Contract moulders with 100 to 150 t injection machines keep asking us for a cheap sprue picker: a swing-arm robot that stands on the fixed platen, dives into the open mould, takes the sprue and drops it into a granulator beside the machine. They compare three quotes and buy on price, then fit it themselves, so two people must be able to lift it: 45 kg at most. Plan for 300 a year, selling under €3,500 and costing us under €2,000 to make.

It carries 0.5 kg and has a 650 mm vertical stroke. Parked, the hand stays at least 150 mm above the mounting face; lowered, it grips 400 mm below it. Sprues stand 240 to 380 mm ahead of the foot's front edge, depending on the mould, and must be drawn back 100 mm. A stuck one tugs with 160 N. It should be in and out of the mould within 3 s. Swing-out is adjustable from 55 to 80 degrees, and at full stroke it drops the sprue at least 550 mm to the side, with the hand turned 90 degrees. For mould changes one person turns the whole picker aside by 90 degrees, without tools, pulling with 250 N at most. The platen offers a 200 mm square pad with two M10 threads 145 mm apart. There is 1,650 mm of headroom; parked, keep it within 400 mm wide and 1,100 mm long at any setting.

Customers have air at 4 to 6 bar, 230 V, and a EUROMAP 12 socket. If air or power fails, the arm mustn't drop, and the machine mustn't close on it. We're a small machine builder with two fitters, and I won't pay more than €5,000 for any one tool.

---

**What the sprue asks of the arm**

The hard case is a stuck sprue at full depth. The grip point is then 995 mm below the swing axis, so 160 N gives 160 × 0.995 = 159 N m on the carriage and beam. Lifting is easy by comparison: the arm with its hand is estimated at 5.2 kg, and with payload weighs 56 N.

**1. Air on every powered axis**

Servo axes would stop anywhere, but this job needs only end positions, and each servo adds a motor, drive and brake. The customer already has air. Cylinders with adjustable stops serve the price aim best.

**2. One long arm under the headroom**

A two-stage arm would be lower, but needs a second guide and a belt, and more moving mass. A single 891 mm profile with its cable chain stands 1,460 mm high, inside 1,650, so the simple arm wins.

It is a 34 × 46 mm extruded 6063 tube with a size 15 steel rail on its front. Bending at the lower guide block is 160 × 0.946 = 151 N m; over the plain tube's 3,960 mm³ that is 38 MPa, without help from the rail.

The 25 mm cylinder lifts on its rod side: 412 mm² × 0.4 MPa = 165 N at 4 bar, three times the weight. A 50 mm stroke absorber stops the descent, and a stop clamped on the rail sets its depth.

**3. Tilt the arm out, don't turn the beam**

Turning the beam about the column would carry the arm only 509 mm to the side, even with the kick out. Tilting about a horizontal axis uses the arm's own length. With the hand turned, the sprue is 818 mm from that axis at full stroke: 818 × sin 55° = 670 mm out.

A 40 × 125 cylinder turns a crank. Its pin clamps in an arc slot centred on the cylinder's lower pivot, so moving the pin changes the swing from 49 to 91 degrees without tilting the upright arm. Lowered and level, the load is about (5.2 × 0.48 + 0.5 × 1.0) × 9.81 = 29 N m, with the arm's centre of mass estimated at 480 mm from the axis. Pushing outward at 4 bar, the cylinder gives 503 N × 0.078 m = 39 N m.

The 40 mm shaft runs in two 6008 bearings, 161 mm between centres. The 159 N m puts about 1 kN on each.

**4. A beam whose guides are also its frame**

The arm and kick cylinder occupy the beam's centre, where a single rail would have to lie. Two hardened 16 mm shafts, 170 mm apart, pass either side. Root, end plate and two extruded side profiles close the frame.

Four ball bushings sit in pairs 100 mm apart, in housings that reach forward from the carriage. On a sprue that won't move, the kick cylinder's 196 N puts 196 × 0.995 = 195 N m on them at full depth, and 47 MPa on the arm. Each bushing then sees 195 / 2 / 0.100 = 0.98 kN, and the rear ones about 0.04 kN more from the weight, against a static rating of 1.18 kN: the thinnest margin in the guides. At 72 mm apart, in shorter housings, they would see 1.35 kN.

The 25 × 120 kick cylinder draws the sprue back by pushing with its full 491 mm²: 196 N at 4 bar, where a 20 mm one would give only 126 N. Friction is estimated at 20 N in the cylinder and 10 N in the bushings, which leaves 166 N. At 6 bar it would push with 295 N and overload the bushings at full depth, so the regulator is set to 4 bar, which every customer has. The cylinder's bracket and the kick stop clamp anywhere along the shafts. Together with the stroke, this places the arm 98 to 402 mm ahead of the foot; with the kick out, it grips at 218 to 402 mm.

**5. A wrist that leans on a screw**

Holding 160 N at the fingertips with air would need 160 × 0.195 = 31 N m. Instead, the sprue's drag presses the hanging hand against a stop screw. Air only flips the hand: a tandem cylinder drives a module 1 rack and 25-tooth pinion with at least 211 N × 0.0125 m = 2.6 N m at 4 bar. The payload needs 1.0 N m and the hand itself roughly 0.7.

**6. Fingers that bite**

A 20 mm piston pushes a wedge between two rollers. From 85 N at 4 bar, each jaw gets about 85 / 2 / tan 20° × 20 / 39 = 60 N. Crossed grooves make pointed teeth. The jaws open about 14 mm.

**7. Turning aside for a mould change**

The column turns on a cast-iron pedestal. An M16 bolt clamps it, worked by a lever through the pedestal's window; 250 N at 150 mm gives roughly 12 kN of clamping. A sprung index pin finds the working position again.

**8. What holds the arm when supplies fail**

Pilot check valves trap air in both ends of the vertical and swing cylinders. When raised, the arm also has a sprung pin under its end plate. A soft-start valve refills the system slowly. The arm-up and swung-out switches themselves work the relay that reports the mould area free, and the stop circuits cut the valve supply.

**9. Shapes that need only cheap tools**

- Pedestal, column, crank, beam root and carriage: sand cast. Die-casting tools of this size would exceed €5,000. The castings have draft and about 2 to 3 mm of stock on machined faces. The pedestal is iron; the others are A356 to save mass.
- Arm and side profiles: extruded, since one die each replaces long milling.
- Covers and sheet brackets: laser cut and bent, with no dedicated tools.
- Guide shafts: sawn from hardened, ground stock and tapped.
- Swing shaft, pins and bushes: turned; wrist, gripper and fingers: milled.
- Cylinders, valves, rail, bearings, absorbers, chain and power supply: bought.

**10. Lines that follow three motions**

Lines cross from column to carriage in a 34.5 mm conduit, long enough for every kick setting. An 18-link drag chain takes the hand's lines up and into the hollow arm. Mains stays in the column and under the electric cover; the valve box has 24 V only.

**Assembly**

1. Bolt down the pedestal; add swivel plate, clamp and column.
2. Fit shaft and bearings, then swing cylinder, crank and beam root.
3. Put the guide shafts into the root and the kick stop onto its shaft. Build the carriage on the bench; slide it onto the shafts, then add kick bracket, end plate and side profiles.
4. Lower the arm in from above; fit its end plate, wrist and tested hand from below.
5. Slide the depth stop onto the rail from above and cap the arm. Add lock, chain, valves, electrics and lines; covers last.

The side profiles hold by friction. Their seats stay free of paint, and their M6 screws get 10 N m, for about 8 kN each. At a friction coefficient of 0.15, the eight at the root hold 8 × 8 kN × 0.15 × 0.026 m = 250 N m, against the 195 N m of a stuck sprue.

**Service**

The valve lid comes off with four screws and the electric cover with five. The regulator's knob and drain stay in the open.

**Check against the brief**

- Payload 0.5 kg: met by the lift, swing and wrist forces at 4 bar.
- Stroke 650 mm: met. Hand parked about 190 mm above the face: met. Grip 455 mm below: met.
- Sprue gripped 218 to 402 mm ahead, draw 120 mm: met.
- 160 N tug: to be tested. At 4 bar the kick cylinder gives 491 mm² × 0.4 MPa = 196 N, and 196 - 30 = 166 N after the estimated friction, so only 6 N is to spare, and a pressure loss of 0.12 bar would use it up. If less than 160 N is measured, the kick needs a larger cylinder, and ball bushings to match. The ball bushings have 14% in hand. Whether the teeth hold the sprue, with about 60 N on each jaw, only a trial can show: they must hold 160 / 120 = 1.3 times the jaws' force, more than plain friction gives. If they slip, the gripper needs a larger piston and body.
- In and out within 3 s: to be tested. At rated speeds the moves take 2 × 0.43 + 2 × 0.24 s, plus gripping, starting and stopping.
- Swing 49 to 91 degrees, drop 670 mm out at 55 degrees, hand turn 90 degrees: met.
- Turning aside 90 degrees without tools: met in range; the effort is to be tested.
- Pad and bolts: met, with a 171 × 174 mm foot and slots 145 mm apart.
- Height 1,460, width about 325, length about 960 mm at the foremost setting: met.
- Mass: estimated at 36 to 39 kg; to be weighed.
- Air, 230 V and EUROMAP 12: provided for.
- Failure of air or power: missed with the arm lowered or tilted, otherwise to be tested. The pin only keeps the raised arm from sliding down; lower down, and against tilting at any height, trapped air holds it and will leak in time, and a hand may be in the mould under the arm. Before release, the vertical and swing cylinders need sprung rod locks, released by air, that hold in any position, at some cost and length. The swing cylinder's finds no room below the crank, so the column must grow, by at most the 55 mm that the grip depth can spare. The vertical cylinder has only 12 mm free under its nose, so its seat in the carriage must rise too. The model doesn't have the rod locks or the changes that they need yet.
- Machine closing on the arm: not shown. The circuit of the relay that reports the mould area free has to be checked for single faults, then tried on a machine with air and power cut.
- Price and making cost: not costed. Air axes, the single-stage arm, sand castings and bent sheet serve them, but the parts list must be priced for 300 a year.
- Tool limit: not costed; no part needs a die-casting or moulding tool. Quotes for the casting patterns and extrusion dies are still to be had.

One trade-off remains: a push opposite to the normal draw folds the wrist at about 2.6 / 0.195 = 13 N. One hazard stays open. With the arm up and the kick back, a turned hand would hit the column; only the controller prevents this, by flipping it solely when swung out and lowered. The wrist valve's coil needs a relay worked by the swung-out switch and by a switch for the lowered arm; the design has neither that relay nor the second switch yet.

design.py (build123d, millimetres) builds the pieces and their assembly, and ends with product, the parts list, where each made piece names the folder of its shop programs. Its other words: bodies: what moves as one, the first standing still; joins: how the copies of a body hold; joints: a tree, each at 0 in the pose drawn; stops: copies that meet at the end of a range; loops: pins that close a linkage; couples: gears, screws, belts and cables; followers: pushed along until they touch; springs: their two ends; cables: drawn only; order: each copy with the way it comes from, and how far; show: about six seconds of the product at work; stands: false if it is held, hung or bolted down; mounted: what a wall, door or bench holds; edge: stands at a table's edge; part_of: the larger machine; yearly: how many are made in a year; spec: the ratings, loads, sizes and flows of such a product; drives: what moves each axis; tools: tool points with their payload. Part 1 of 5:

FILE: design.py
"""Pneumatic swing-arm sprue picker, single stage, 650 mm stroke, with flipping wrist."""

import math
from functools import cache
from typing import NamedTuple

from build123d import *


# The beam points to the front, over the mould. The electric cover is on the near side, the valve box on the far side.
REAR, FRONT, FAR, NEAR, UP, DOWN = (1, 0, 0), (-1, 0, 0), (0, 1, 0), (0, -1, 0), (0, 0, 1), (0, 0, -1)
BOTH = (-1, 1)
COARSE = {3: 0.5, 4: 0.7, 5: 0.8, 6: 1, 8: 1.25, 10: 1.5, 12: 1.75, 16: 2}
PORT_D, PORT_PITCH = 9.73, 0.907  # pipe thread G1/8, ISO 228
LEAD_IN, PRESS = 0.5, 0.02
DRAFT = 1.5
SLOPE = math.tan(math.radians(1.1))
STOCK = 2.5


class Bore(NamedTuple):
    """A hole from its mouth along way. kind: drill, flat (flat floor), tap, ream or bore. sink: a counterbore's diameter and depth."""

    at: tuple
    way: tuple
    d: float
    depth: float
    kind: str = "drill"
    blind: bool = False
    fine: float = 0
    sink: tuple = (0, 0)

    @property
    def pitch(self):
        return self.fine or COARSE[self.d]

    @property
    def core(self):
        return round(round((self.d - self.pitch) / 0.1 + 0.01) * 0.1, 1)

    @property
    def drilled(self):
        return self.depth + (3 * self.pitch if self.kind == "tap" else 1 if self.kind == "ream" else 0) * self.blind

    def point(self, depth):
        return tuple(a + w * depth for a, w in zip(self.at, self.way))

    def reversed(self):
        """The same through hole, from its other mouth."""
        return self._replace(at=self.point(self.depth), way=tuple(-w for w in self.way))


def polar(radius, angle):
    return radius * math.cos(math.radians(angle)), radius * math.sin(math.radians(angle))


# ---- Axes ----
SWING_Z = 540
ARM_X = -282
SWIVEL_RANGE, SWING_RANGE, WRIST_RANGE = 90, 90, 90
KICK_STROKE, VERTICAL_STROKE = 120, 650

# ---- Pedestal and swivel ----
FLANGE_FRONT, FLANGE_REAR, FLANGE_HALF, FLANGE_T = -107, 64, 87, 12
FLANGE_CUT = (44, 34)
SLOT_ROWS, SLOT_Y, SLOT_W, SLOT_PLAY = (-92, -42, -12), 72.5, 11, 5  # for M10 bolts in the fixed platen
PLATEN_BOLT_D, PLATEN_BOLTS = 10, [(SLOT_ROWS[1], s * SLOT_Y) for s in BOTH]
WASHER_SEAT = FLANGE_T + (FLANGE_HALF + 1 - SLOT_Y + PLATEN_BOLT_D) * SLOPE
POST_HALF, POST_FRONT, POST_REAR = 48, -62, 60
WINDOW_HALF, WINDOW_FRONT, WINDOW_Z = 39, -53, (14, 97)
TABLE_R, TABLE_Z, TABLE_T = 87, 114, 11
SPIGOT_D, SPIGOT_H = 60, 4
SWIVEL_PIN, SWIVEL_PIN_R, SWIVEL_GROOVE = (8, 14), 46, (8.2, 5)  # the swivel's stop
INDEX_X, INDEX_LUG_R, INDEX_D, INDEX_LIFT = -94, 13, 8, 10
INDEX_RAMP, INDEX_RAMP_END = 20, 34  # lifts the index pin onto its lug as the column is turned home
CLAMP_SEAT_Z, CLAMP_D, CLAMP_SHANK, CLAMP_HEAD = 98.5, 16, 20, (44, 8)
CLAMP_PIN, CLAMP_PIN_Z, CLAMP_PIN_SLOT = (5, 32), 107, (39, 5.2, 104)  # keeps the clamp bolt from turning
CLAMP_NUT, CLAMP_TURN = (44, 18), 26
PLATE_SHOWN, PLATE_PILOT_D, PLATE_PILOT_H = 6, 160, 4
FOOT_Z = TABLE_Z + PLATE_SHOWN
PLATE_T = PLATE_SHOWN + PLATE_PILOT_H
FOOT_SCREWS = [(x, s * 67) for x in (-28, 28) for s in BOTH]
HANDLE_T, HANDLE_W, HANDLE_TIP_D, HANDLE_BEND, HANDLE_SCREW_R = 8, 18, 24, 18, 15
HANDLE_PATH = [(-22, 0), (46, 0), (94, -31), (175, -49)]
PEDESTAL_UNDER = [Bore((0, 0, 0), UP, 52, WINDOW_Z[0] + 1, "flat"), Bore((0, 0, WINDOW_Z[1] - 1), UP, 36, CLAMP_SEAT_Z - WINDOW_Z[1] + 1, "flat", True)]
PEDESTAL_TOP = [Bore((0, 0, TABLE_Z), DOWN, SPIGOT_D, SPIGOT_H, "bore", True), Bore((0, 0, TABLE_Z - SPIGOT_H), DOWN, CLAMP_SHANK, 12, "ream"),
                Bore((INDEX_X, 0, TABLE_Z), DOWN, INDEX_D, 9, "ream", True)]
PLATE_HOLES = [Bore((x, y, PLATE_T), DOWN, 8, PLATE_T, "tap") for x, y in FOOT_SCREWS]
SWIVEL_PIN_START = 90 - SWIVEL_RANGE / 2
SWIVEL_PIN_HOLE = Bore((*polar(SWIVEL_PIN_R, SWIVEL_PIN_START), PLATE_T), DOWN, SWIVEL_PIN[0] - PRESS, PLATE_T, "ream")
# Six holes in the nut and four in the handle set the handle in steps of 30 degrees, so that the clamp comes tight inside the window
NUT_HOLES = [Bore((*polar(HANDLE_SCREW_R, angle), 0), UP, 6, 10, "tap", True) for angle in range(30, 360, 60)]
HANDLE_HOLES = [Bore((*polar(HANDLE_SCREW_R, angle), -HANDLE_T), UP, 6.6, HANDLE_T) for angle in range(0, 360, 90)]

# ---- Column; its origin is on the swivel axis, under the foot ----
HEAD_Z = SWING_Z - FOOT_Z
COLUMN_HALF, COLUMN_END, COLUMN_CROWN, COLUMN_R, COLUMN_WALL = 57, 64, 8, 10, 7
FOOT_RIM, FOOT_RISE, FOOT_SEAT = 9, 15, 10
HEAD_FRONT, HEAD_REAR, HEAD_BOSS_R, HEAD_THROAT = -78, 98, 43, 58
BEARING, CIRCLIP, CIRCLIP_GROOVE, HEAD_WALLS = (40, 68, 15), (61, 2.5), (71, 2.65), (-54, 64)  # 6008 and DIN 472
BEARING_BALL = 7.9
ACCESS_HALF, ACCESS_Z = 35, (116, 346)  # a window behind each cover
INDEX_TOP = 30
PIVOT_Z, PIVOT_FACE, PIVOT_BOSS_R = 21, 84, 13
COVER_HALF, COVER_DEPTH, COVER_H, COVER_Z, COVER_R, COVER_TAB, SHEET = 58, 48, 282, 88, 9, 19, 1.2
COVER_SCREWS = [(-48, COVER_H + 11), (-33, COVER_H + 11), (39, COVER_H + 11), (-48, -11), (39, -11)]
GAUGE_AT, GAUGE_CUT = (-29, 249), 27
BUZZER_AT, BUZZER_EARS = (14, 249), (19, -16)
FUSE_AT, FUSE_D = (28, 204), 16
VENT_D, VENT_PITCH, VENT_CORNER = 5, 10, (-43, 225)
VENTS = [(VENT_CORNER[0] + VENT_PITCH * (k + row % 2 / 2), VENT_CORNER[1] - VENT_PITCH * row) for row in range(5) for k in range(5 - row % 2)]
CHASSIS, CHASSIS_Z = (104, 262), 229
CHASSIS_SCREWS = [(s * 44, t * 123) for s in BOTH for t in BOTH]
CHASSIS_WAY, CHASSIS_WAY_D = (0, 76), 28
BOARD, BOARD_T, BOARD_Z, BOARD_LIFT = (98, 150), 1.6, -38, 10
POWER_PLUG, POWER_PITCH, POWER_PLUG_H = (-31, 66), 3.96, 11  # JST VH, which no other lead fits
MACHINE_PLUG, PENDANT_PLUG, PLUG_H = (-10, 66), (27, 66), 8  # JST XH
CONTACT_PLUG, CONTACT_PLUG_H = (43, 10), 12  # MSTB 5.08 for the potential-free contacts
COIL_PLUGS, SENSOR_PLUGS = [(-42, 40 - 11 * k) for k in range(8)], [(x, -62) for x in (-31, -18, 0, 18)]
BOARD_SCREWS = [(s * 44, t * 70) for s in BOTH for t in BOTH]
SUPPLY, SUPPLY_Z, SUPPLY_SCREWS = (51, 78, 28), -20, (-27.5, 27.5)
BOX_X, BOX_Z, BOX_HALF, BOX_H, BOX_SHELF, BOX_DEPTH, BOX_BEVEL, BOX_FLANGE = 6, 185, 77, 275, 73, 100, 40, 24
BOX_SCREWS = [(s * 44 - BOX_X, z) for s in BOTH for z in (25, 224)]
LID_SCREWS = [(14, 104), (14, 255)]
BOX_WAY, BOX_WAY_D = (-BOX_X, 62), 28
BOX_GLAND, GLAND_THREAD, CONDUIT_D = (51, 47), 36, 34.5
PENDANT_SOCKET, AIR_INLET, SWING_WAY = (0, 50), (-64, 49), (54, 26)  # under the box
LID_VENT, LID_VENTS = (60, 3), [(0, 122 + 8 * k) for k in range(5)]  # for the valves' exhaust
SOCKET_PLATE, SOCKET_PLATE_Z = (102, 80), 104.5  # shuts the column's far window under the box, and keeps the mains away from air and water
SOCKET_PLATE_SCREWS = [(s * 44, z) for s in BOTH for z in (8, 72)]
MACHINE_SOCKET, MAINS_SOCKET, MAINS_SWITCH, MAINS_STUD = (12, 55), (-21, 64), (-14, 27), (16, 22)
SOCKET_D, SMALL_SOCKET_D, INLET_D, SWING_WAY_D, ROCKER_CUT = 30, 16, 14, 22, (19.2, 12.9)
MANIFOLD, MANIFOLD_AT, STATIONS, STATION_PITCH = (116, 26, 56), (14, 178), 6, 16
MANIFOLD_STUDS = [(s * 53, s * 18) for s in BOTH]
MANIFOLD_PILOTS = [(s * 7, MANIFOLD[1] / 2, MANIFOLD[2] / 2) for s in BOTH]
REGULATOR_AT, REGULATOR_SCREWS, DIAL_D = (-44, 100, 84), [(26, -36), (40, -36)], 30  # in the open, on the far side of the column
EARTH_STUD, LID_STUD, COVER_STUD = (52, 70), (20, 60), (30, -34)
FOOT_HOLES = [Bore((x, y, FOOT_SEAT), DOWN, 9, FOOT_SEAT - PLATE_PILOT_H) for x, y in FOOT_SCREWS]
FOOT_UNDER = [Bore((0, 0, 0), UP, PLATE_PILOT_D, PLATE_PILOT_H, "flat", True), Bore((INDEX_X, 0, 0), UP, 16, INDEX_TOP, "tap", fine=1.5)]
HEAD_BORE = Bore((HEAD_REAR, 0, HEAD_Z), FRONT, BEARING[1] + 0.01, HEAD_REAR - HEAD_FRONT, "bore")  # 68 H7: the outer rings slide in
HEAD_MOUTHS = [HEAD_BORE.reversed(), HEAD_BORE]
PIVOT_HOLE = Bore((PIVOT_FACE, 0, PIVOT_Z), FRONT, 12, 20, "tap")
COLUMN_SIDES = [*(Bore((x, -COLUMN_HALF, COVER_Z + z), FAR, 5, COLUMN_WALL + 2, "tap") for x, z in COVER_SCREWS),
                *(Bore((x, -COLUMN_HALF, CHASSIS_Z + z), FAR, 4, COLUMN_WALL + 1, "tap") for x, z in CHASSIS_SCREWS),
                *(Bore((BOX_X + x, COLUMN_HALF, BOX_Z + z), NEAR, 5, COLUMN_WALL + 1, "tap") for x, z in BOX_SCREWS),
                *(Bore((x, COLUMN_HALF, SOCKET_PLATE_Z + z), NEAR, 4, COLUMN_WALL + 1, "tap") for x, z in SOCKET_PLATE_SCREWS),
                *(Bore((REGULATOR_AT[0] + x, COLUMN_HALF, REGULATOR_AT[2] + z), NEAR, 5, COLUMN_WALL + 1, "tap") for x, z in REGULATOR_SCREWS)]

# ---- Swing drive ----
HUB_D, KEY, KEY_FLOOR, KEYWAY_TOP = 36, (10, 8), 13, 21.3  # parallel keys DIN 6885
COLLAR, LOCKNUT = (48, 6), (58, 9)  # KM8
CRANK_X, CRANK_HUB_R, CRANK_HUB_HALF, CRANK_LUG, CRANK_SLIT = 145, 27, 15, (17, 44), 4
CRANK_BAND, CRANK_BAND_HALF, CRANK_LEG_HALF, CRANK_SLOT, CRANK_ARC = 34, 6.5, 5, 12.2, 20
CRANK_DROP = HEAD_Z - PIVOT_Z
CRANK_R = 314  # the slot is centred on the cylinder's pivot, so the pin's place doesn't tilt the upright arm
CRANK_LEG = [(3, -18), (22, -10), (46, -56, 60), (110, -87), (104, -102), (30, -82), (25, -62, 20)]
PIN_ANGLE, SWING_AS_SET, PIN_FOR_FULL_SWING = 13.5, 63, 5.5  # the full stroke swings 49 degrees with the pin at the slot's end, and 91 at 5.5
CRANK_BORE = Bore((CRANK_HUB_HALF, 0, 0), FRONT, HUB_D, 2 * CRANK_HUB_HALF, "bore")
CRANK_CLAMP = [Bore((0, -CRANK_LUG[0] - 1, 32), FAR, 9, CRANK_LUG[0], sink=(15, 4)), Bore((0, CRANK_SLIT / 2, 32), FAR, 8, CRANK_LUG[0] - 1, "tap")]
SWING_CYLINDER_X, SWING_STROKE, SWING_EYE, EYE_W, EYE_D, BALL_W, ROD_END_L = 116, 125, 210, 26, 14, 19, 57
REED_PLACES = (-42, -156)
ROOT_X, ROOT_HUB_FACE = -101, 17
ROOT_HALF, ROOT_HEIGHT, ROOT_WAIST, ROOT_END, ROOT_END_Y, ROOT_HUB_R, ROOT_LUG, ROOT_SLIT, ROOT_PARTING = 124, 22.8, -39, -61, 70, 34, (22, -58), 6, -22
SHAFT_FRONT, SHAFT_REAR = ROOT_X + ROOT_WAIST - HEAD_FRONT, CRANK_X + CRANK_HUB_HALF - HEAD_FRONT
SEAT_END = HEAD_REAR - HEAD_FRONT
# The locknut clamps both inner rings and the spacer against the collar; the outer rings keep their end float on the circlips
SPACER, END_FLOAT = (48.3, 3.7), 0.1
SPACER_L = SEAT_END - 2 * BEARING[2] + END_FLOAT
KEYS = [(-34, 45, 1), (CRANK_X - HEAD_FRONT - 1, 25, -1)]  # middle, length and side: each lies opposite its hub's slit

# ---- Beam and kick ----
BEAM_FRONT, BEAM_HALF, BEAM_HEIGHT = -664, 138, 26
SIDE_WALL, SIDE_WEB, SIDE_LIP, SIDE_FLAT, SIDE_EDGE = 2.5, 3, 12, 12, 8
END_CAP, END_T, END_DIP, END_BELLY = 4, 22, (44, -20), (62, -40)
SIDE_L = ROOT_X - BEAM_FRONT - END_CAP
SIDE_SCREW_Z, END_SCREW_X, ROOT_SCREW_X = 16.5, 13, (-51, -11)
GUIDE_Y, GUIDE_D, ROOT_SOCKET, END_SOCKET = 85, 16, 20, 8
GUIDE_FRONT = BEAM_FRONT + END_T - END_SOCKET
GUIDE_L = ROOT_X + ROOT_END + ROOT_SOCKET - GUIDE_FRONT
BUSHING = (28, 37)  # LM16UU, two on each shaft, 100 apart: at 1180 N each they bear 236 N m of pitch
ROOT_BORE = Bore((ROOT_WAIST, 0, 0), REAR, HUB_D, ROOT_HUB_FACE - ROOT_WAIST, "bore")
ROOT_SOCKETS = [Bore((ROOT_END, s * GUIDE_Y, 0), REAR, GUIDE_D, ROOT_SOCKET, "bore", True) for s in BOTH]
ROOT_ENDS = [Bore((x, s * ROOT_HALF, t * SIDE_SCREW_Z), (0, -s, 0), 6, 15, "tap", True) for s in BOTH for x in ROOT_SCREW_X for t in BOTH]
ROOT_CLAMP = [Bore((-14, -ROOT_LUG[0] - 1, -44), FAR, 11, ROOT_LUG[0] - 1, sink=(18, 3)), Bore((-14, ROOT_SLIT / 2, -44), FAR, 10, ROOT_LUG[0] - 2, "tap")]
ROOT_KEY_SCREW = Bore((-13, 0, ROOT_HUB_R + 1), DOWN, 8, ROOT_HUB_R + 1 - KEYWAY_TOP, "tap", sink=(15, 3))
END_SOCKETS = [Bore((END_T, s * GUIDE_Y, 0), FRONT, GUIDE_D, END_SOCKET, "bore", True) for s in BOTH]
END_SCREWS = [Bore((0, s * GUIDE_Y, 0), REAR, 9, END_T - END_SOCKET, sink=(15, 8)) for s in BOTH]
END_SIDES = [Bore((END_SCREW_X, s * ROOT_HALF, t * SIDE_SCREW_Z), (0, -s, 0), 6, 15, "tap", True) for s in BOTH for t in BOTH]
# The side profiles hold the beam up by friction on the root: these seats, and those under the screws' heads, are bare metal
SIDE_STATIONS = [END_SCREW_X - END_CAP, *(SIDE_L + x for x in ROOT_SCREW_X)]
SIDE_HOLES = [Bore((x, BEAM_HALF - ROOT_HALF, t * SIDE_SCREW_Z), NEAR, 6.6, BEAM_HALF - ROOT_HALF, sink=(11, BEAM_HALF - ROOT_HALF - SIDE_WEB)) for x in SIDE_STATIONS for t in BOTH]
GUIDE_HOLE = Bore((0, 0, 0), UP, 8, 17, "tap", True)
KICK_BRACKET_X, BRACKET_T, BRACKET_HALF, BRACKET_HEIGHT, CLAMP_SLIT, CLAMP_SCREW_OUT = -485, 16, 109, 18, 4, 16
KICK_BODY, KICK_NOSE, NOSE_D, NOSE_NUT = 190, 24, 22, (29, 8)
BRACKET_CRANK, BRACKET_WEB = 50, (53, 61)  # the clamps stand forward, clear of the carriage's housings
FRONT_ABSORBER_Y = -33
BRACKET_BORES = [*(Bore((BRACKET_T - BRACKET_CRANK, s * GUIDE_Y, 0), FRONT, GUIDE_D, BRACKET_T, "ream") for s in BOTH), Bore((BRACKET_T, 0, 0), FRONT, NOSE_D + 0.2, BRACKET_T),
                 Bore((BRACKET_T, FRONT_ABSORBER_Y, 0), FRONT, 14, BRACKET_T, "tap", fine=1.5)]


def clamp_holes(y, x=BRACKET_T / 2):
    """The screw across the slit of a clamp on a guide shaft: clear above, tapped below."""
    leg = BRACKET_HEIGHT - CLAMP_SLIT / 2
    return [Bore((x, y, BRACKET_HEIGHT), DOWN, 6.6, leg), Bore((x, y, -CLAMP_SLIT / 2), DOWN, 6, leg, "tap")]


BRACKET_CLAMPS = [b for s in BOTH for b in clamp_holes(s * (GUIDE_Y + CLAMP_SCREW_OUT), BRACKET_T / 2 - BRACKET_CRANK)]
STOP_BORE, STOP_CLAMP = Bore((BRACKET_T, 0, 0), FRONT, GUIDE_D, BRACKET_T, "ream"), clamp_holes(-CLAMP_SCREW_OUT)
SMALL_ABSORBER, BIG_ABSORBER = (14, 70, 15, 12, 8), (20, 130, 50, 18, 12)  # thread, body, stroke, cap diameter and height

# ---- Carriage; its origin is where the arm crosses the swing axis ----
CARRIAGE_FRONT, CARRIAGE_REAR, CARRIAGE_HALF, CARRIAGE_HEIGHT, CARRIAGE_PARTING = -53, 22, 72, 78, -46
CARRIAGE_FLOOR, CARRIAGE_ROOM, CARRIAGE_GAP, HOUSING_R = -39, (63, 65), 26.5, 20
REAR_ABSORBER, REAR_LUG_R, REAR_LUG_FACE, REAR_ABSORBER_FACE = (-88, -38), 14, 10, 19
HOUSING_FRONT, HOUSING_COLLAR, SPANNER_ROOM = -115, 44, 17  # the housings reach forward between the side profiles
KICK_STOP_X = ARM_X + REAR_ABSORBER_FACE + SMALL_ABSORBER[4]
KICK_SETTING = (KICK_STOP_X + BRACKET_T - ROOT_X - ROOT_END, KICK_BRACKET_X - BRACKET_CRANK - BEAM_FRONT - END_T)  # by hand; with the stroke, the arm stands 98 to 402 ahead of the flange
SIDE_PADS = {-1: (-52, 25), 1: (-25, 25)}  # the side faces are machined above and below these heights
RAIL, RAIL_L, RAIL_Z, RAIL_PITCH, RAIL_GROOVE = (15, 12.5), 882, 8, 60, (6.2, 1.2)  # size 15 profile rail
BLOCK, BLOCK_HEIGHT, BLOCK_HOLES, BLOCK_Z = (34, 57), 24, 26, 49
ARM_SECTION, ARM_L, ARM_Z, ARM_WALL, ARM_RIB, ARM_PORTS = (34, 46), 891, 433, 2.5, (6, 12), (12, 18)
ARM_FACE = -ARM_SECTION[0] / 2
BLOCK_SEAT = ARM_FACE - BLOCK_HEIGHT
CYLINDER_Y, CYLINDER_SEAT, VERTICAL_BODY, VERTICAL_NOSE = 46, -68, 720, 20
DOWN_ABSORBER, DOWN_ABSORBER_FACE, UP_ABSORBER, UP_SWITCH = (-19, -45), 96, (7, -45), (-19, -45)
CHAIN_X, BRACKET_SCREW_Z, LOCK_SCREW_Z, CONDUIT_AT = -8, 50, -59, (6, 108)
CHAIN_SCREWS, LOCK_SCREWS, CONDUIT_SCREWS = [CHAIN_X + s * 11.5 for s in BOTH], (-27, -4), (-12, 10)
CARRIAGE_BUSHINGS = [Bore((HOUSING_FRONT, s * GUIDE_Y, 0), REAR, BUSHING[0], CARRIAGE_REAR - HOUSING_FRONT, "bore") for s in BOTH]
BUSHING_X = (HOUSING_FRONT + BUSHING[1] / 2, CARRIAGE_REAR - BUSHING[1] / 2)
LINE_Z, LINE_CLIP_HOLE = 44, Bore((CARRIAGE_FRONT, 38, 56), REAR, 4, 8, "tap", True)
SENSOR_BOX, SENSOR_BOX_AT, SENSOR_BOX_SCREWS, SENSOR_PITCH = (72, 16, 24), (-15, CARRIAGE_HALF, -40), (-31, 31), 11
CARRIAGE_BLOCKS = [Bore((CARRIAGE_FRONT, s * BLOCK_HOLES / 2, t * BLOCK_Z + u * BLOCK_HOLES / 2), REAR, 4.5, BLOCK_SEAT - CARRIAGE_FRONT) for t in BOTH for s in BOTH for u in BOTH]
BUSHING_KEEPERS = [Bore((x, s * (GUIDE_Y + HOUSING_R + 1), 0), (0, -s, 0), 5, HOUSING_R + 2 - BUSHING[0] / 2, "tap") for s in BOTH for x in BUSHING_X]
CARRIAGE_FRONT_HOLES = [*CARRIAGE_BUSHINGS, LINE_CLIP_HOLE, *CARRIAGE_BLOCKS, Bore((CARRIAGE_FRONT, 0, 0), REAR, 10, BLOCK_SEAT - CARRIAGE_FRONT, "tap", fine=1.25),
                        Bore((CARRIAGE_FRONT, *REAR_ABSORBER), REAR, 15, 40, "flat", True)]
REAR_ABSORBER_HOLE = Bore((REAR_LUG_FACE, *REAR_ABSORBER), FRONT, 14, 24, "tap", fine=1.5)
CARRIAGE_TOP_HOLES = [Bore((0, CYLINDER_Y, CARRIAGE_HEIGHT), DOWN, 32, CARRIAGE_HEIGHT - CYLINDER_SEAT, "flat", True), Bore((*DOWN_ABSORBER, CARRIAGE_HEIGHT), DOWN, 20, 14, "tap", fine=1.5)]
CARRIAGE_BOTTOM_HOLES = [Bore((0, CYLINDER_Y, -CARRIAGE_HEIGHT), UP, NOSE_D + 0.2, 12), Bore((*UP_ABSORBER, -CARRIAGE_HEIGHT), UP, 14, 14, "tap", fine=1.5),
                         Bore((*UP_SWITCH, -CARRIAGE_HEIGHT), UP, 12, 14, "tap", fine=1)]
CARRIAGE_SIDE_HOLES = [Bore((x, s * CARRIAGE_HALF, z), (0, -s, 0), 5, 10, "tap")
                       for xs, s, z in ((CHAIN_SCREWS, -1, BRACKET_SCREW_Z), (LOCK_SCREWS, -1, LOCK_SCREW_Z), (CONDUIT_SCREWS, 1, BRACKET_SCREW_Z)) for x in xs]
SENSOR_BOX_HOLES = [Bore((SENSOR_BOX_AT[0] + x, *SENSOR_BOX_AT[1:]), NEAR, 4, 10, "tap", x < 0) for x in SENSOR_BOX_SCREWS]
CARRIAGE_HOLES = [*CARRIAGE_FRONT_HOLES, REAR_ABSORBER_HOLE, *CARRIAGE_TOP_HOLES, *CARRIAGE_BOTTOM_HOLES, *CARRIAGE_SIDE_HOLES, *SENSOR_BOX_HOLES, *BUSHING_KEEPERS]
LOCK_AT, LOCK_BODY, LOCK_HOLES, LOCK_PIN_D, LOCK_STROKE, LOCK_TIP, LOCK_PLATE_T = (-8, -130), (32, 55), 22, 12, 10, -54, 4
LOCK_FLAT = 5  # the pin's flat top runs under a guide in the cylinder's nose, so that its ramp stays down
LOCK_PLATE = [(-37, -52.5, 3), (7, -52.5, 3), (7, -72, 4), (-17, -104, 4), (-17, -111, 2), (10, -111, 3), (10, -149, 3), (-26, -149, 3), (-37, -134, 6)]
BRACKET_SHEET = 2

# ---- Drag chain ----
CHAIN_PITCH, CHAIN_W, CHAIN_H, CHAIN_Y, CHAIN_TOP = 45, 40, 36, -144, 1460
CHAIN_RUN, CHAIN_BEND, CHAIN_STILL = 14, 4, 6  # links in the upright run, in the bend, and those that never leave the run
CHAIN_LINKS, CHAIN_ANGLE = CHAIN_RUN + CHAIN_BEND, 180 / CHAIN_BEND
CHAIN_R = CHAIN_PITCH / 2 / math.sin(math.radians(CHAIN_ANGLE / 2))
CHAIN_BEND_Z = CHAIN_TOP - CHAIN_H / 2 - CHAIN_R
CHAIN_PINS = [*((CHAIN_Y, CHAIN_BEND_Z - CHAIN_PITCH * (CHAIN_RUN - k)) for k in range(CHAIN_RUN)),
              *((CHAIN_Y + CHAIN_R * (1 - math.cos(math.radians(CHAIN_ANGLE * k))), CHAIN_BEND_Z + CHAIN_R * math.sin(math.radians(CHAIN_ANGLE * k))) for k in range(CHAIN_BEND + 1))]
LINK_LEANS = [max(0, CHAIN_ANGLE * (k - CHAIN_RUN + 0.5)) for k in range(CHAIN_LINKS)]
LOWER_PAD, UPPER_PAD, CONNECTOR_L, CONNECTOR_SCREWS = 19.5, 23, 42, (6, 28)
CHAIN_SHELF_Z, CHANNEL_TOP, CHANNEL_SIDE, CHAIN_STRIP = 110, 290, 24, 20.5
STRUT_T, STRUT_BEND, STRUT_TOP, CHANNEL_STUDS = 4, 6, 160, [(s * 10, 145) for s in BOTH]  # the strut's end and its studs lie inside the channel
TOP_BRACKET_H, TOP_SHEET, TOP_WAY, TOP_WAY_D = 66, 3, (1.5, 0), 22

# ---- Arm; its origin is the lower end of the profile ----
RAIL_SCREWS = [RAIL_Z + 21 + RAIL_PITCH * k for k in range(15)]
ARM_EXIT, ARM_EXIT_D = 142, 18
ARM_CORNERS = [(s * ARM_PORTS[0], t * ARM_PORTS[1]) for s in BOTH for t in BOTH]
ARM_RAIL_HOLES = [Bore((ARM_FACE, 0, z), REAR, 3, ARM_RIB[0], "tap") for z in RAIL_SCREWS]
ARM_END_HOLES = [Bore((x, y, z), way, 4, 11, "tap", True) for z, way in ((0, UP), (ARM_L, DOWN)) for x, y in ARM_CORNERS]
ARM_EXIT_HOLE = Bore((-ARM_FACE, 0, ARM_EXIT), FRONT, ARM_EXIT_D, ARM_WALL)
ARM_PLATE_X, ARM_PLATE_Y, ARM_PLATE_T = (-26, 22), (-62, 60), 16
RACK_X, WRIST_SCREWS, WRIST_DOWEL, WRIST_DOWELS = 2, [(x, s * 27) for x in (-19, -4) for s in BOTH], (4, 12), [(12, s * 28) for s in BOTH]
WRIST_NUT, WRIST_NUT_ROOM = (16, 19, 5), (30, 10)  # tightened last, when the cylinder's elbows lie along the profile's hollow
ROD_BUSH_D, ROD_FLOAT, ROD_END_PLAY, ROD_FLANGE, ROD_FLATS = 14, 1, 0.1, (22, 4), 19  # the vertical rod floats in the plate
ARM_PLATE_TOP = [Bore((0, CYLINDER_Y, 0), DOWN, ROD_BUSH_D + 2 * ROD_FLOAT, ARM_PLATE_T), *(Bore((x, y, 0), DOWN, 4, ARM_PLATE_T, "tap") for x, y in WRIST_SCREWS)]
ARM_PLATE_UNDER = [Bore((x, y, -ARM_PLATE_T), UP, 4.5, ARM_PLATE_T, sink=(8, 5)) for x, y in ARM_CORNERS]
ARM_PLATE_SEATS = [Bore((RACK_X, 0, -ARM_PLATE_T), UP, WRIST_NUT[0] + 0.1, ARM_PLATE_T, sink=WRIST_NUT_ROOM),
                   *(Bore((x, y, -ARM_PLATE_T), UP, WRIST_DOWEL[0] + 0.02, WRIST_DOWEL[1] / 2 + 1, "ream", True) for x, y in WRIST_DOWELS)]
STOP_Z, STOP_HALF, STOP_HEIGHT, STOP_BACK, STRIKER_HALF, STRIKER_END, STRIKER_FACE = 803, 18, 19, -18.5, 6, -55, -9
SHOE, SHOE_TONGUE, SHOE_SEAT = (10.8, 4), (5.6, 0.8), (6.2, 1)  # bears on the rail's flank on both sides of the raceway, which its tongue doesn't touch
STROKE_AS_SET = ARM_Z + STOP_Z - STRIKER_HALF - SWING_Z - DOWN_ABSORBER_FACE - BIG_ABSORBER[4]
STOP_SETTING = (-STROKE_AS_SET, ARM_L - STOP_HEIGHT - STOP_Z)
GROOVE_X = ARM_FACE - RAIL[1] + 5
STOP_FLOOR, STOP_SEAT = ARM_FACE - RAIL[1] - 0.05, (-RAIL[0] / 2 - SHOE[1] - 0.3, RAIL[0] / 2)
DEPTH_STOP_HOLES = [Bore((GROOVE_X, -STOP_HALF, s * 12.5), FAR, 6, STOP_HALF + STOP_SEAT[0], "tap") for s in BOTH]
SHOE_SEATS = [Bore((GROOVE_X, -RAIL[0] / 2 - SHOE[1], b.at[2]), FAR, *SHOE_SEAT, "flat", True) for b in DEPTH_STOP_HOLES]

# ---- Wrist; rack and pinion ----
MODULE, PINION_TEETH, PINION_HALF, BACKLASH = 1, 25, 5, 0.1
PINION_R = MODULE * PINION_TEETH / 2
RACK_D, RACK_PITCH_LINE, RACK_L, RACK_TOP, RACK_STUD, WRIST_STROKE = 14, 3.5, 36, -15, (5, 8), 20
WRIST_SPARE = 0.2  # of the stroke is left when the hand hangs on its stop screw
WRIST_X, WRIST_Z, WRIST_R, WRIST_HALF, WRIST_FRONT = RACK_X + RACK_PITCH_LINE + PINION_R, -27, 18, 33, -26
WRIST_BORE, WRIST_JOURNAL, WRIST_BUSH_L, WRIST_FLANGE, WRIST_TANG = 28, 14, 12, (32, 1.5), 8
YOKE_INSIDE, YOKE_HALF, YOKE_FLOOR, YOKE_T, YOKE_FRONT, YOKE_REAR, YOKE_WASHER = 34.7, 43, -19, 8, -35, 4, (15, 1.2)
TANG_PLAY = 0.1  # in the yoke's slots; the screws then clamp each cheek on the shaft's shoulder
YOKE_NOSE, WRIST_STOP_HOLE = -44, Bore((-39, 0, YOKE_FLOOR), DOWN, 5, YOKE_T, "tap")  # the sprue's drag draws the hand against the stop screw
WRIST_BLOCK_TOP = [Bore((RACK_X, 0, 0), DOWN, RACK_D, WRIST_R - WRIST_Z, "ream"), *(Bore((x, y, 0), DOWN, WRIST_DOWEL[0] - PRESS, WRIST_DOWEL[1] / 2, "ream", True) for x, y in WRIST_DOWELS)]
WRIST_BLOCK_UNDER = [Bore((x, y, WRIST_Z - WRIST_R), UP, 4.5, WRIST_R - WRIST_Z, sink=(8, 29)) for x, y in WRIST_SCREWS]
WRIST_BLOCK_BORE = Bore((WRIST_X, WRIST_HALF, WRIST_Z), NEAR, WRIST_BORE, 2 * WRIST_HALF, "bore")
PINION_END = YOKE_HALF - YOKE_WASHER[1] - 0.3
PINION_HOLES = [Bore((0, 0, s * PINION_END), (0, 0, -s), 5, 11, "tap", True) for s in BOTH]

# ---- Gripper; its origin is the middle of its top face, and its inside is ----
GRIPPER, GRIPPER_L, GRIPPER_SCREWS = (24, 38), 102, [(s * 7, t * 14) for s in BOTH for t in BOTH]
GRIPPER_BORE, GRIPPER_BORE_L, WEDGE_D, WEDGE_ANGLE, GRIP_STROKE = 20, 70, 12, 20, 10
PLUG_L, PLUG_NOSE, PISTON_L, SLEEVE_D, SEAL_GROOVE = 9, (10, 7), 14, 14, (16.6, 2.7)  # groove for an O-ring 16 x 2
PLUG_D, PLUG_GROOVE = 21, (18.5, 2.1)  # O-ring 18 x 1.5; the bore steps down under the air port, so that no seal passes over it
PLUG_PILOT = (10, 4)  # centres the gripper in the yoke
GRIPPER_PORTS = (-12.5, -38, -65)  # air, sensor, vent
CHEEK_T, CHEEK_TOP, CHEEK_BOTTOM, CHEEK_SCREWS = 2, -88, -137, [(s * 13, -95) for s in BOTH]
FINGER_PIVOT, FINGER_L, FINGER_W, FINGER_OPEN, FINGER_PIN_D = (6.5, -129), 42, 19.6, 10.5, 6
GRIP_POINT = -168
# Crossed vees leave pointed teeth; the sprue lies in the vee between two rows of them
JAW_FACE, JAW_VEE, JAW_PITCH = 0.05 - FINGER_PIVOT[0], 1.8, 4
JAW_VEES, JAW_CROSS_VEES = [GRIP_POINT - FINGER_PIVOT[1] + JAW_PITCH * k for k in range(-1, 3)], [JAW_PITCH * (k - 2.5) for k in range(6)]
ROLLER_AT, ROLLER, ROLLER_PIN_D, FORK_W = (2.6, 20), (8, 6.6), 3, 7
FINGER_SPRING_Z, FINGER_SPRING, FINGER_POCKET = -12, (4.5, 0.5), (6.5, 5.5)
PISTON_SPRING = (17.8, 1.4)
PISTON_TOP = -PLUG_L - PLUG_NOSE[1]
ROLLER_OPEN = (FINGER_PIVOT[0] + ROLLER_AT[0] * math.cos(math.radians(FINGER_OPEN)) - ROLLER_AT[1] * math.sin(math.radians(FINGER_OPEN)),
               FINGER_PIVOT[1] + ROLLER_AT[0] * math.sin(math.radians(FINGER_OPEN)) + ROLLER_AT[1] * math.cos(math.radians(FINGER_OPEN)))
WEDGE_APEX = ROLLER_OPEN[1] - (ROLLER_OPEN[0] * math.cos(math.radians(WEDGE_ANGLE)) - ROLLER[0] / 2) / math.sin(math.radians(WEDGE_ANGLE))
YOKE_PILOT = Bore((-WRIST_X, 0, YOKE_FLOOR), DOWN, PLUG_PILOT[0], YOKE_T, "ream")
YOKE_HOLES = [Bore((x - WRIST_X, y, YOKE_FLOOR), DOWN, 4.5, YOKE_T, sink=(8, 4.2)) for x, y in GRIPPER_SCREWS]
YOKE_SEATS = [Bore((0, s * YOKE_HALF, 0), (0, -s, 0), YOKE_WASHER[0] + 0.2, YOKE_WASHER[1], "flat", True) for s in BOTH]
GRIPPER_BORES = [Bore((0, 0, 0), DOWN, PLUG_D, -PISTON_TOP, "bore", True), Bore((0, 0, PISTON_TOP), DOWN, GRIPPER_BORE, GRIPPER_BORE_L + PISTON_TOP, "bore", True),
                 Bore((0, 0, -GRIPPER_BORE_L), DOWN, WEDGE_D, GRIPPER_L - GRIPPER_BORE_L, "ream")]
GRIPPER_TOP = [Bore((x, y, 0), DOWN, 4, 10, "tap", True) for x, y in GRIPPER_SCREWS]
GRIPPER_SIDE = [Bore((0, GRIPPER[1] / 2, z), NEAR, 5, 10, "tap", fine=fine) for z, fine in zip(GRIPPER_PORTS, (0, 0.5, 0))]
GRIPPER_CHEEK_HOLES = [Bore((GRIPPER[0] / 2 - CHEEK_T, y, z), FRONT, 4, GRIPPER[0] - 2 * CHEEK_T, "tap") for y, z in CHEEK_SCREWS]
GRIPPER_TOOL_HOLES = [Bore((GRIPPER[0] / 2, s * 14.5, z), FRONT, 4, GRIPPER[0], "tap") for s in BOTH for z in (-24, -52, -80)]  # for the crossbar of a vacuum tool
FINGER_HOLES = [Bore((FINGER_W / 2, 0, 0), FRONT, FINGER_PIN_D, FINGER_W, "ream"), Bore((FINGER_W / 2, *ROLLER_AT), FRONT, ROLLER_PIN_D - PRESS, FINGER_W, "ream")]
FINGER_SEAT = Bore((0, -FINGER_PIVOT[0], FINGER_SPRING_Z), FAR, *FINGER_POCKET, "flat", True)
FINGER_PIN_L = GRIPPER[0] - 2 * CHEEK_T


# ---- Features that many pieces share ----
def outline(*corners):
    """A polygon; a third number rounds that corner."""
    with BuildSketch() as shape:
        Polygon(*[corner[:2] for corner in corners], align=None)
        for u, v, *radius in corners:
            if radius:
                fillet(shape.vertices().sort_by_distance((u, v, 0))[0], radius[0])
    return shape.sketch


def mirrored(*corners):
    """The corners of one half, followed by their mirror images about the first axis' zero."""
    return [*corners, *((-u, *rest) for u, *rest in reversed(corners) if u)]


def disc(d, u=0, v=0):
    with BuildSketch() as shape:
        with Locations((u, v)):
            Circle(d / 2)
    return shape.sketch


def panel(u0, u1, v0, v1, r=0):
    return outline(*[(u, v, r) if r else (u, v) for u, v in ((u0, v0), (u1, v0), (u1, v1), (u0, v1))])


def slot(length, width, u=0, v=0, turn=0):
    with BuildSketch() as shape:
        with Locations((u, v)):
            SlotOverall(length, width, rotation=turn)
    return shape.sketch


def arc_slot(centre, radius, start, sweep, width):
    with BuildSketch() as shape:
        with BuildLine(mode=Mode.PRIVATE) as path:
            CenterArc(centre, radius, start, sweep)
        SlotArc(path.edge(), width)
    return shape.sketch


def hexagon(across_flats):
    with BuildSketch() as shape:
        RegularPolygon(across_flats / 2, 6, major_radius=False)
    return shape.sketch


def bent(points, t, radius):
    """The section of a bent sheet: one face follows the points, and the metal lies to their left."""
    ways = [(Vector(b) - Vector(a)).normalized() for a, b in zip(points, points[1:])]
    lefts = [Vector(-w.Y, w.X) for w in ways]
    face, back = [], []
    for k, point in enumerate(points):
        a, b = lefts[max(k - 1, 0)], lefts[min(k, len(lefts) - 1)]
        across, turn = Vector(point) + (a + b) * (t / (1 + a.dot(b))), a.cross(b).Z
        radii = () if abs(turn) < 1e-6 else (radius + t, radius) if turn > 0 else (radius, radius + t)
        face.append((*point, *radii[:1]))
        back.append((across.X, across.Y, *radii[1:]))
    return outline(*face, *reversed(back))


def across(axis, at):
    """The sketch plane across an axis: its coordinates are (y, z), (x, z) or (x, y)."""
    return {"x": Plane.YZ.offset(at), "y": Plane.XZ.offset(-at), "z": Plane.XY.offset(at)}[axis]


def prism(shape, axis, start, end, mode=Mode.ADD, draft=0):
    """Extrudes a sketch along an axis; with draft it narrows from start to end."""
    way = Vector({"x": REAR, "y": FAR, "z": UP}[axis]) * math.copysign(1, end - start)
    if not draft:
        return extrude(across(axis, start) * shape, abs(end - start), way, mode=mode)
    body = Solid.extrude_taper(shape.face(), (0, 0, abs(end - start)), draft)
    body = body if way.dot(across(axis, start).z_dir) > 0 else body.mirror(Plane.XY)
    return add(body.moved(across(axis, start).location), mode=mode)


def block(x, y, z, mode=Mode.ADD):
    return prism(panel(*sorted(x), *sorted(y)), "z", *z, mode)


def turned(*corners, place=Location(), mode=Mode.ADD):
    """Revolves a profile of (diameter, z) corners about z; a third number rounds that corner."""
    profile = Plane.XZ * outline(*[(d / 2, *rest) for d, *rest in corners])
    return add(Solid.revolve(profile.face(), 360, Axis.Z).moved(place), mode=mode)


def toward(at, way, x_dir=None):
    """The place whose z axis points along way."""
    return Plane(at, x_dir=x_dir or (FAR if way[0] else REAR), z_dir=way).location


def drill(*bores):
    tools = []
    for b in bores:
        mouth = Plane(b.at, z_dir=b.way)
        tools.append(Solid.make_cylinder(b.d / 2, b.depth, mouth))
        if b.drilled > b.depth:
            tools.append(Solid.make_cylinder((b.core if b.kind == "tap" else b.d - 0.2) / 2, b.drilled, mouth))
        if b.sink[0]:
            tools.append(Solid.make_cylinder(b.sink[0] / 2, b.sink[1], mouth))
        if b.kind in ("ream", "bore") and b.d > 6:
            tools.append(Solid.make_cone(b.d / 2 + LEAD_IN, b.d / 2, LEAD_IN, mouth))
    add(tools, mode=Mode.SUBTRACT)


def pierce(axis, start, end, d, places):
    """A pattern of equal holes along an axis."""
    with BuildSketch(mode=Mode.PRIVATE) as holes:
        with Locations(*places):
            Circle(d / 2)
    prism(holes.sketch, axis, start, end, Mode.SUBTRACT)


def ridged(half, low, high):
    """A section across x whose top and bottom fall away from a parting at y = 0."""
    fall = half * SLOPE
    return outline(*mirrored((0, low - fall), (half, low), (half, high), (0, high + fall)))


# ---- Pedestal and swivel ----
def flange_plan():
    x0, x1, y, (long, wide) = FLANGE_FRONT, FLANGE_REAR, FLANGE_HALF, FLANGE_CUT
    half = [(x1, 0), (x1 - (y - wide) * SLOPE, y - wide, 6), (x1 - long, y, 6), (x0 + y * SLOPE, y, 10), (x0, 0)]
    return outline(*half, *[(u, -v, *r) for u, v, *r in half[-2:0:-1]])


def post_plan():
    fall = POST_HALF * SLOPE
    half = [(POST_REAR, 0), (POST_REAR - fall, POST_HALF, 4), (POST_FRONT + fall, POST_HALF, 9), (POST_FRONT, 0)]
    return outline(*half, *[(u, -v, *r) for u, v, *r in half[-2:0:-1]])


def index_lug_plan(root):
    with BuildSketch() as shape:
        add(disc(2 * INDEX_LUG_R, INDEX_X))
        add(outline((INDEX_X, INDEX_LUG_R), (INDEX_X, -INDEX_LUG_R), (root, -INDEX_LUG_R), (root, INDEX_LUG_R)))
    return shape.sketch


@cache
def pedestal_pattern():
    """The outside of the casting, parted at y = 0, with stock on the flange and the table."""
    under = TABLE_Z - TABLE_T
    fall = math.tan(math.radians(INDEX_RAMP))
    with BuildPart() as ramp:
        prism(outline((INDEX_X - 11, 0), (INDEX_X - 1, -INDEX_RAMP_END, 3), (POST_FRONT, -INDEX_RAMP_END), (POST_FRONT, 0)), "z", under - 3, TABLE_Z + 6)
        prism(outline((0, under - 3), (0, TABLE_Z + INDEX_LUG_R * fall), (-INDEX_RAMP_END, TABLE_Z - (INDEX_RAMP_END - INDEX_LUG_R) * fall), (-INDEX_RAMP_END, under - 3)), "x", -120, 0, Mode.INTERSECT)
    with BuildPart() as table:
        add(ramp.part)
        prism(disc(2 * TABLE_R), "z", under - 3, TABLE_Z + 6)
        prism(index_lug_plan(POST_FRONT), "z", under - 3, TABLE_Z + 6)
        prism(ridged(TABLE_R + 1, under, TABLE_Z + STOCK), "x", -120, 120, Mode.INTERSECT)
    with BuildPart() as part:
        prism(flange_plan(), "z", -6, FLANGE_T + 3)
        prism(ridged(FLANGE_HALF + 1, -STOCK, FLANGE_T), "x", -120, 120, Mode.INTERSECT)
        add(table.part)
        prism(post_plan(), "z", 5, under + 5)
        roots = [e for e in part.edges() if abs(e.center().Y) < POST_HALF + 1 and POST_FRONT - 1 < e.center().X < POST_REAR + 1 and e.bounding_box().size.Z < 2 and FLANGE_T - 1 < e.center().Z < under + 1]
        fillet([e for e in roots if abs(e.center().Y) > 1], 3)
        rib = outline((POST_FRONT + 4, 8), (-100, 8), (-100, 15), (-72, 24, 18), (-72, under - 12, 18), (-100, under - 3), (-100, under + 4), (POST_FRONT + 4, under + 4))
        for s in BOTH:
            prism(rib, "y", 0, s * 5, draft=DRAFT)
            face = lambda y: (POST_FRONT + y * SLOPE, s * y)
            prism(outline((POST_FRONT + 2, 0), (POST_FRONT - 5, 0), (POST_FRONT - 5, s * 5), (*face(5), 3), face(10), (POST_FRONT + 2, s * 10)), "z", 5, under + 5)
            prism(panel(-44, 40, 21, under - 9, 5), "y", s * (POST_HALF + 1), s * (POST_HALF - 3), Mode.SUBTRACT, 30)
            fillet([e for e in part.edges(Select.LAST) if abs(e.center().Y - s * (POST_HALF - 3)) < 0.01], 2)
    return part.part


def pedestal_room(end):
    with BuildPart() as part:
        prism(panel(-WINDOW_HALF, WINDOW_HALF, *WINDOW_Z, 4), "x", WINDOW_FRONT, end)
        fillet(part.faces().sort_by(Axis.X)[0].edges(), 3)
    return part.part


def swivel_groove():
    return arc_slot((0, 0), SWIVEL_PIN_R, SWIVEL_PIN_START, SWIVEL_RANGE, SWIVEL_GROOVE[0])


def make_pedestal():
    with BuildPart() as part:
        add(pedestal_pattern())
        add(pedestal_room(FLANGE_REAR + 5), mode=Mode.SUBTRACT)
        block((-120, 120), (-100, 100), (0, TABLE_Z), Mode.INTERSECT)
        for x in SLOT_ROWS:
            for s in BOTH:
                prism(slot(SLOT_W + SLOT_PLAY, SLOT_W, x, s * SLOT_Y, 90), "z", 0, FLANGE_T + 2, Mode.SUBTRACT)
        prism(slot(*CLAMP_PIN_SLOT[:2]), "z", CLAMP_PIN_SLOT[2], TABLE_Z, Mode.SUBTRACT)
        prism(swivel_groove(), "z", TABLE_Z - SWIVEL_GROOVE[1], TABLE_Z, Mode.SUBTRACT)
        drill(*PEDESTAL_UNDER, *PEDESTAL_TOP)
    return part.part


PLATE_UNDER = [(SPIGOT_D - 1.06, 0.5 - SPIGOT_H), (SPIGOT_D - 0.06, 1 - SPIGOT_H), (SPIGOT_D - 0.06, 0), (2 * TABLE_R - 1, 0), (2 * TABLE_R, 0.5)]
PLATE_OVER = [(2 * TABLE_R, PLATE_SHOWN - 0.5), (2 * TABLE_R - 1, PLATE_SHOWN), (PLATE_PILOT_D - 0.2, PLATE_SHOWN), (PLATE_PILOT_D - 0.2, PLATE_T - 0.5), (PLATE_PILOT_D - 1.2, PLATE_T)]
PLATE_BORE = CLAMP_SHANK + 0.5


def make_swivel_plate():
    with BuildPart() as part:
        turned((PLATE_BORE, PLATE_UNDER[0][1]), *PLATE_UNDER, *PLATE_OVER, (PLATE_BORE, PLATE_T))
        drill(*PLATE_HOLES, SWIVEL_PIN_HOLE)
    return part.part


def stepped(start, *steps):
    """The profile of a shaft from start along z, for steps of (diameter, end), with a lead-in at both ends."""
    corners, z = [], start
    for d, end in steps:
        corners += [(d, z), (d, end)]
        z = end
    (d0, _), (d1, _) = corners[0], corners[-1]
    first, last = (1 if d >= 10 else LEAD_IN for d in (d0, d1))
    return [(d0 - 2 * first, start), (d0, start + first), *corners[1:-1], (d1, z - last), (d1 - 2 * last, z)]


def solid(profile):
    return (0, profile[0][1]), *profile, (0, profile[-1][1])


CLAMP_TOP = TABLE_Z + PLATE_T
CLAMP_BOLT_THREAD = (-44, -26)
CLAMP_BOLT = stepped(CLAMP_BOLT_THREAD[0], (CLAMP_D, CLAMP_BOLT_THREAD[1]), (13, -22), (CLAMP_SHANK - 0.05, 0), CLAMP_HEAD)
CLAMP_BOLT_HOLE = Bore((CLAMP_SHANK / 2, 0, CLAMP_PIN_Z - CLAMP_TOP), FRONT, CLAMP_PIN[0] - PRESS, CLAMP_SHANK, "ream")


def make_clamp_bolt():
    with BuildPart() as part:
        turned(*solid(CLAMP_BOLT))
        drill(CLAMP_BOLT_HOLE)
    return part.part


CLAMP_NUT_PROFILE = stepped(0, CLAMP_NUT)
CLAMP_NUT_THREAD = Bore((0, 0, CLAMP_NUT[1]), DOWN, CLAMP_D, CLAMP_NUT[1], "tap")

def make_clamp_nut():
    with BuildPart() as part:
        turned(*solid(CLAMP_NUT_PROFILE))
        drill(CLAMP_NUT_THREAD, *NUT_HOLES)
    return part.part


def make_handle():
    (x0, z0), (x1, z1) = HANDLE_PATH[-2:]
    run, lean = math.hypot(x1 - x0, z1 - z0), math.degrees(math.atan2(z0 - z1, x1 - x0))
    tip = Plane(origin=(x0, 0, z0), x_dir=(x1 - x0, 0, z1 - z0), z_dir=(z0 - z1, 0, x1 - x0))
    reach = x0 + 20 * math.cos(math.radians(lean))
    with BuildPart() as part:
        prism(bent([(reach, z0 - 20 * math.sin(math.radians(lean))), *HANDLE_PATH[-2:0:-1], (0, 0)], HANDLE_T, HANDLE_BEND), "y", -HANDLE_W / 2, HANDLE_W / 2)
        prism(disc(CLAMP_NUT[0]), "z", -HANDLE_T, 0)
        with BuildSketch(tip):
            add(outline((20, -HANDLE_W / 2), (run - 12, -HANDLE_TIP_D / 2), (run - 12, HANDLE_TIP_D / 2), (20, HANDLE_W / 2)))
            add(disc(HANDLE_TIP_D, run - 12))
            add(disc(9, run - 13), mode=Mode.SUBTRACT)
        extrude(amount=-HANDLE_T)
        drill(*HANDLE_HOLES)
    return part.part


# ---- Column and covers ----
def column_plan(wall=0):
    """Flat sides, crowned front and rear."""
    x, y = COLUMN_END - wall, COLUMN_HALF - wall
    with BuildSketch() as shape:
        with BuildLine():
            for s in BOTH:
                ThreePointArc((s * x, -y), (s * (x + COLUMN_CROWN), 0), (s * x, y))
                Line((-x, s * y), (x, s * y))
        make_face()
        fillet(shape.vertices(), COLUMN_R - wall * 0.7)
    return shape.sketch


HEAD_AXIS = toward((0, 0, HEAD_Z), REAR, UP)


@cache
def column_pattern():
    """The outside of the casting, parted at y = 0, with stock under the foot and on the bosses."""
    end, barrel, boss = COLUMN_END + COLUMN_CROWN + 1.5, 2 * COLUMN_HALF, 2 * HEAD_BOSS_R
    front, rear = HEAD_FRONT - STOCK, HEAD_REAR + STOCK
    with BuildPart() as part:
        turned((0, -6), (2 * TABLE_R, -6), (2 * TABLE_R, FOOT_RIM, 2), (2 * COLUMN_HALF - 4, FOOT_RISE), (0, FOOT_RISE))
        prism(column_plan(), "z", 0, HEAD_Z)
        fillet([e for e in part.edges() if FOOT_RIM < e.center().Z < FOOT_RISE + 1 and max(math.hypot(v.X, v.Y) for v in e.vertices()) < TABLE_R - 3], 3)
        prism(index_lug_plan(-COLUMN_END), "z", -6, INDEX_TOP)
        prism(ridged(TABLE_R + 1, -STOCK, HEAD_Z + 1), "x", -120, 120, Mode.INTERSECT)
        turned((0, front - 1.5), (boss - 2, front), (boss, -end, 3), (barrel, 1 - end, 7), (barrel, end - 1, 7), (boss + 6, end, 4), (boss - 2, rear), (0, rear + 1.5), place=HEAD_AXIS)
        turned((0, COLUMN_END), (2 * PIVOT_BOSS_R + 4, COLUMN_END), (2 * PIVOT_BOSS_R, PIVOT_FACE + STOCK), (0, PIVOT_FACE + STOCK + 0.5), place=toward((0, 0, PIVOT_Z), REAR, UP))
        on_boss = lambda v: 70 < v.X < 73 and abs(math.hypot(v.Y, v.Z - PIVOT_Z) - PIVOT_BOSS_R - 1.4) < 1.2
        on_lug = lambda v: -90 < v.X < -69 and FOOT_RIM - 1 < v.Z < INDEX_TOP + 0.1 and abs(v.Y) < INDEX_LUG_R + 0.1
        for root in (on_boss, on_lug):
            fillet([e for e in part.edges() if all(map(root, (e.center(), *e.vertices())))], 2)
    return part.part


def column_room(past):
    """The hollow, with its windows, bores and foot opening run out by past."""
    inside, (front, rear) = 2 * (COLUMN_HALF - COLUMN_WALL), HEAD_WALLS
    with BuildPart() as part:
        prism(column_plan(COLUMN_WALL), "z", FOOT_RISE - 2, HEAD_Z - HEAD_BOSS_R)
        fillet([e for face in part.faces().filter_by(Axis.Z) for e in face.edges()], 3)
        prism(panel(front + 2, rear - 7, -inside / 2 + 0.5, inside / 2 - 0.5, 4), "z", HEAD_Z - HEAD_BOSS_R - 6, HEAD_Z)
        turned((0, HEAD_FRONT - past), (HEAD_THROAT, HEAD_FRONT - past), (HEAD_THROAT, front), (inside, front, 4), (inside, rear, 4), (HEAD_THROAT, rear),
               (HEAD_THROAT, HEAD_REAR + past), (0, HEAD_REAR + past), place=HEAD_AXIS)
        prism(panel(-ACCESS_HALF, ACCESS_HALF, *ACCESS_Z, 12), "y", -COLUMN_HALF - past, COLUMN_HALF + past)
        prism(disc(70), "z", -past, FOOT_RISE)
    return part.part


def foot_seats():
    """Flats for the heads of the foot screws: sections across y, with the side that each is cut from."""
    return [(panel(x - 13, x + 13, FOOT_SEAT, FOOT_SEAT + 20, 5), math.copysign(1, y)) for x, y in FOOT_SCREWS]


FOOT_SEAT_Y = COLUMN_HALF + 2.5


def make_column():
    with BuildPart() as part:
        add(column_pattern())
        add(column_room(8), mode=Mode.SUBTRACT)
        block((-120, 120), (-100, 100), (-10, 0), Mode.SUBTRACT)
        for face in (HEAD_FRONT, HEAD_REAR):
            prism(disc(100, 0, HEAD_Z), "x", face, face + math.copysign(10, face), Mode.SUBTRACT)
        prism(disc(2 * PIVOT_BOSS_R + 2, 0, PIVOT_Z), "x", PIVOT_FACE, PIVOT_FACE + 10, Mode.SUBTRACT)
        for shape, s in foot_seats():
            prism(shape, "y", s * FOOT_SEAT_Y, s * TABLE_R, Mode.SUBTRACT)
        for b in HEAD_MOUTHS:
            prism(disc(CIRCLIP_GROOVE[0], 0, HEAD_Z), "x", *(b.point(BEARING[2] + CIRCLIP[1] - back)[0] for back in (0, CIRCLIP_GROOVE[1])), Mode.SUBTRACT)
        drill(*FOOT_UNDER, *FOOT_HOLES, *HEAD_MOUTHS, PIVOT_HOLE, *COLUMN_SIDES)
    return part.part


BUZZER_SCREWS = [(BUZZER_AT[0] + s * BUZZER_EARS[0], BUZZER_AT[1] + s * BUZZER_EARS[1]) for s in BOTH]


def make_electric_cover():
    """Its origin is on the column's near face, under the middle of the box."""
    w, d, h, t = COVER_HALF, COVER_DEPTH, COVER_H, SHEET
    neck, wing = w - COVER_R - t - 2, w - t - 0.5
    with BuildPart() as part:
        prism(bent([(-w, -0.3), (-w, -d), (w, -d), (w, -0.3)], t, COVER_R), "z", 0, h)
        for z in (0, h):
            block((-neck - 1.6, neck + 1.6), (-d, -d + t), (z - 4, z + 4), Mode.SUBTRACT)
        prism(bent([(-10, h), (-d, h), (-d, 0), (-10, 0)], t, t), "x", -neck, neck)
        prism(bent([(-t, h + COVER_TAB), (-t, h), (-10, h)], t, t), "x", -wing, wing)
        prism(bent([(-10, 0), (-t, 0), (-t, -COVER_TAB)], t, t), "x", -wing, wing)
        for z in (0, h - t):
            prism(outline(*mirrored((neck, 3.6 - d), (wing - 3, 5.5 - d), (wing, 11 - d), (wing, -10))), "z", z, z + t)
        pierce("y", -t, 0, 5.5, COVER_SCREWS)
        pierce("z", 0, t, 4, [COVER_STUD])
        for size, places in ((VENT_D, VENTS), (10, [BUZZER_AT]), (3.4, BUZZER_SCREWS), (FUSE_D + 0.2, [FUSE_AT])):
            pierce("y", -d, t - d, size, places)
        prism(panel(*(at + s * (GAUGE_CUT / 2 + 0.1) for at in GAUGE_AT for s in BOTH), 0.5), "y", -d, t - d, Mode.SUBTRACT)
    return part.part


def make_chassis():
    with BuildPart() as part:
        prism(panel(*(s * size / 2 for size in CHASSIS for s in BOTH), 3), "z", 0, SHEET)
        pierce("z", 0, SHEET, 4.5, CHASSIS_SCREWS)
        pierce("z", 0, SHEET, 4.2, [(x, BOARD_Z + y) for x, y in BOARD_SCREWS])
        pierce("z", 0, SHEET, 3.4, [(0, SUPPLY_Z + y) for y in SUPPLY_SCREWS])
        pierce("z", 0, SHEET, CHASSIS_WAY_D, [CHASSIS_WAY])
    return part.part


def make_control_board():
    with BuildPart() as part:
        prism(panel(*(s * size / 2 for size in BOARD for s in BOTH)), "z", 0, BOARD_T)
        pierce("z", 0, BOARD_T, 3.2, BOARD_SCREWS)
    return part.part
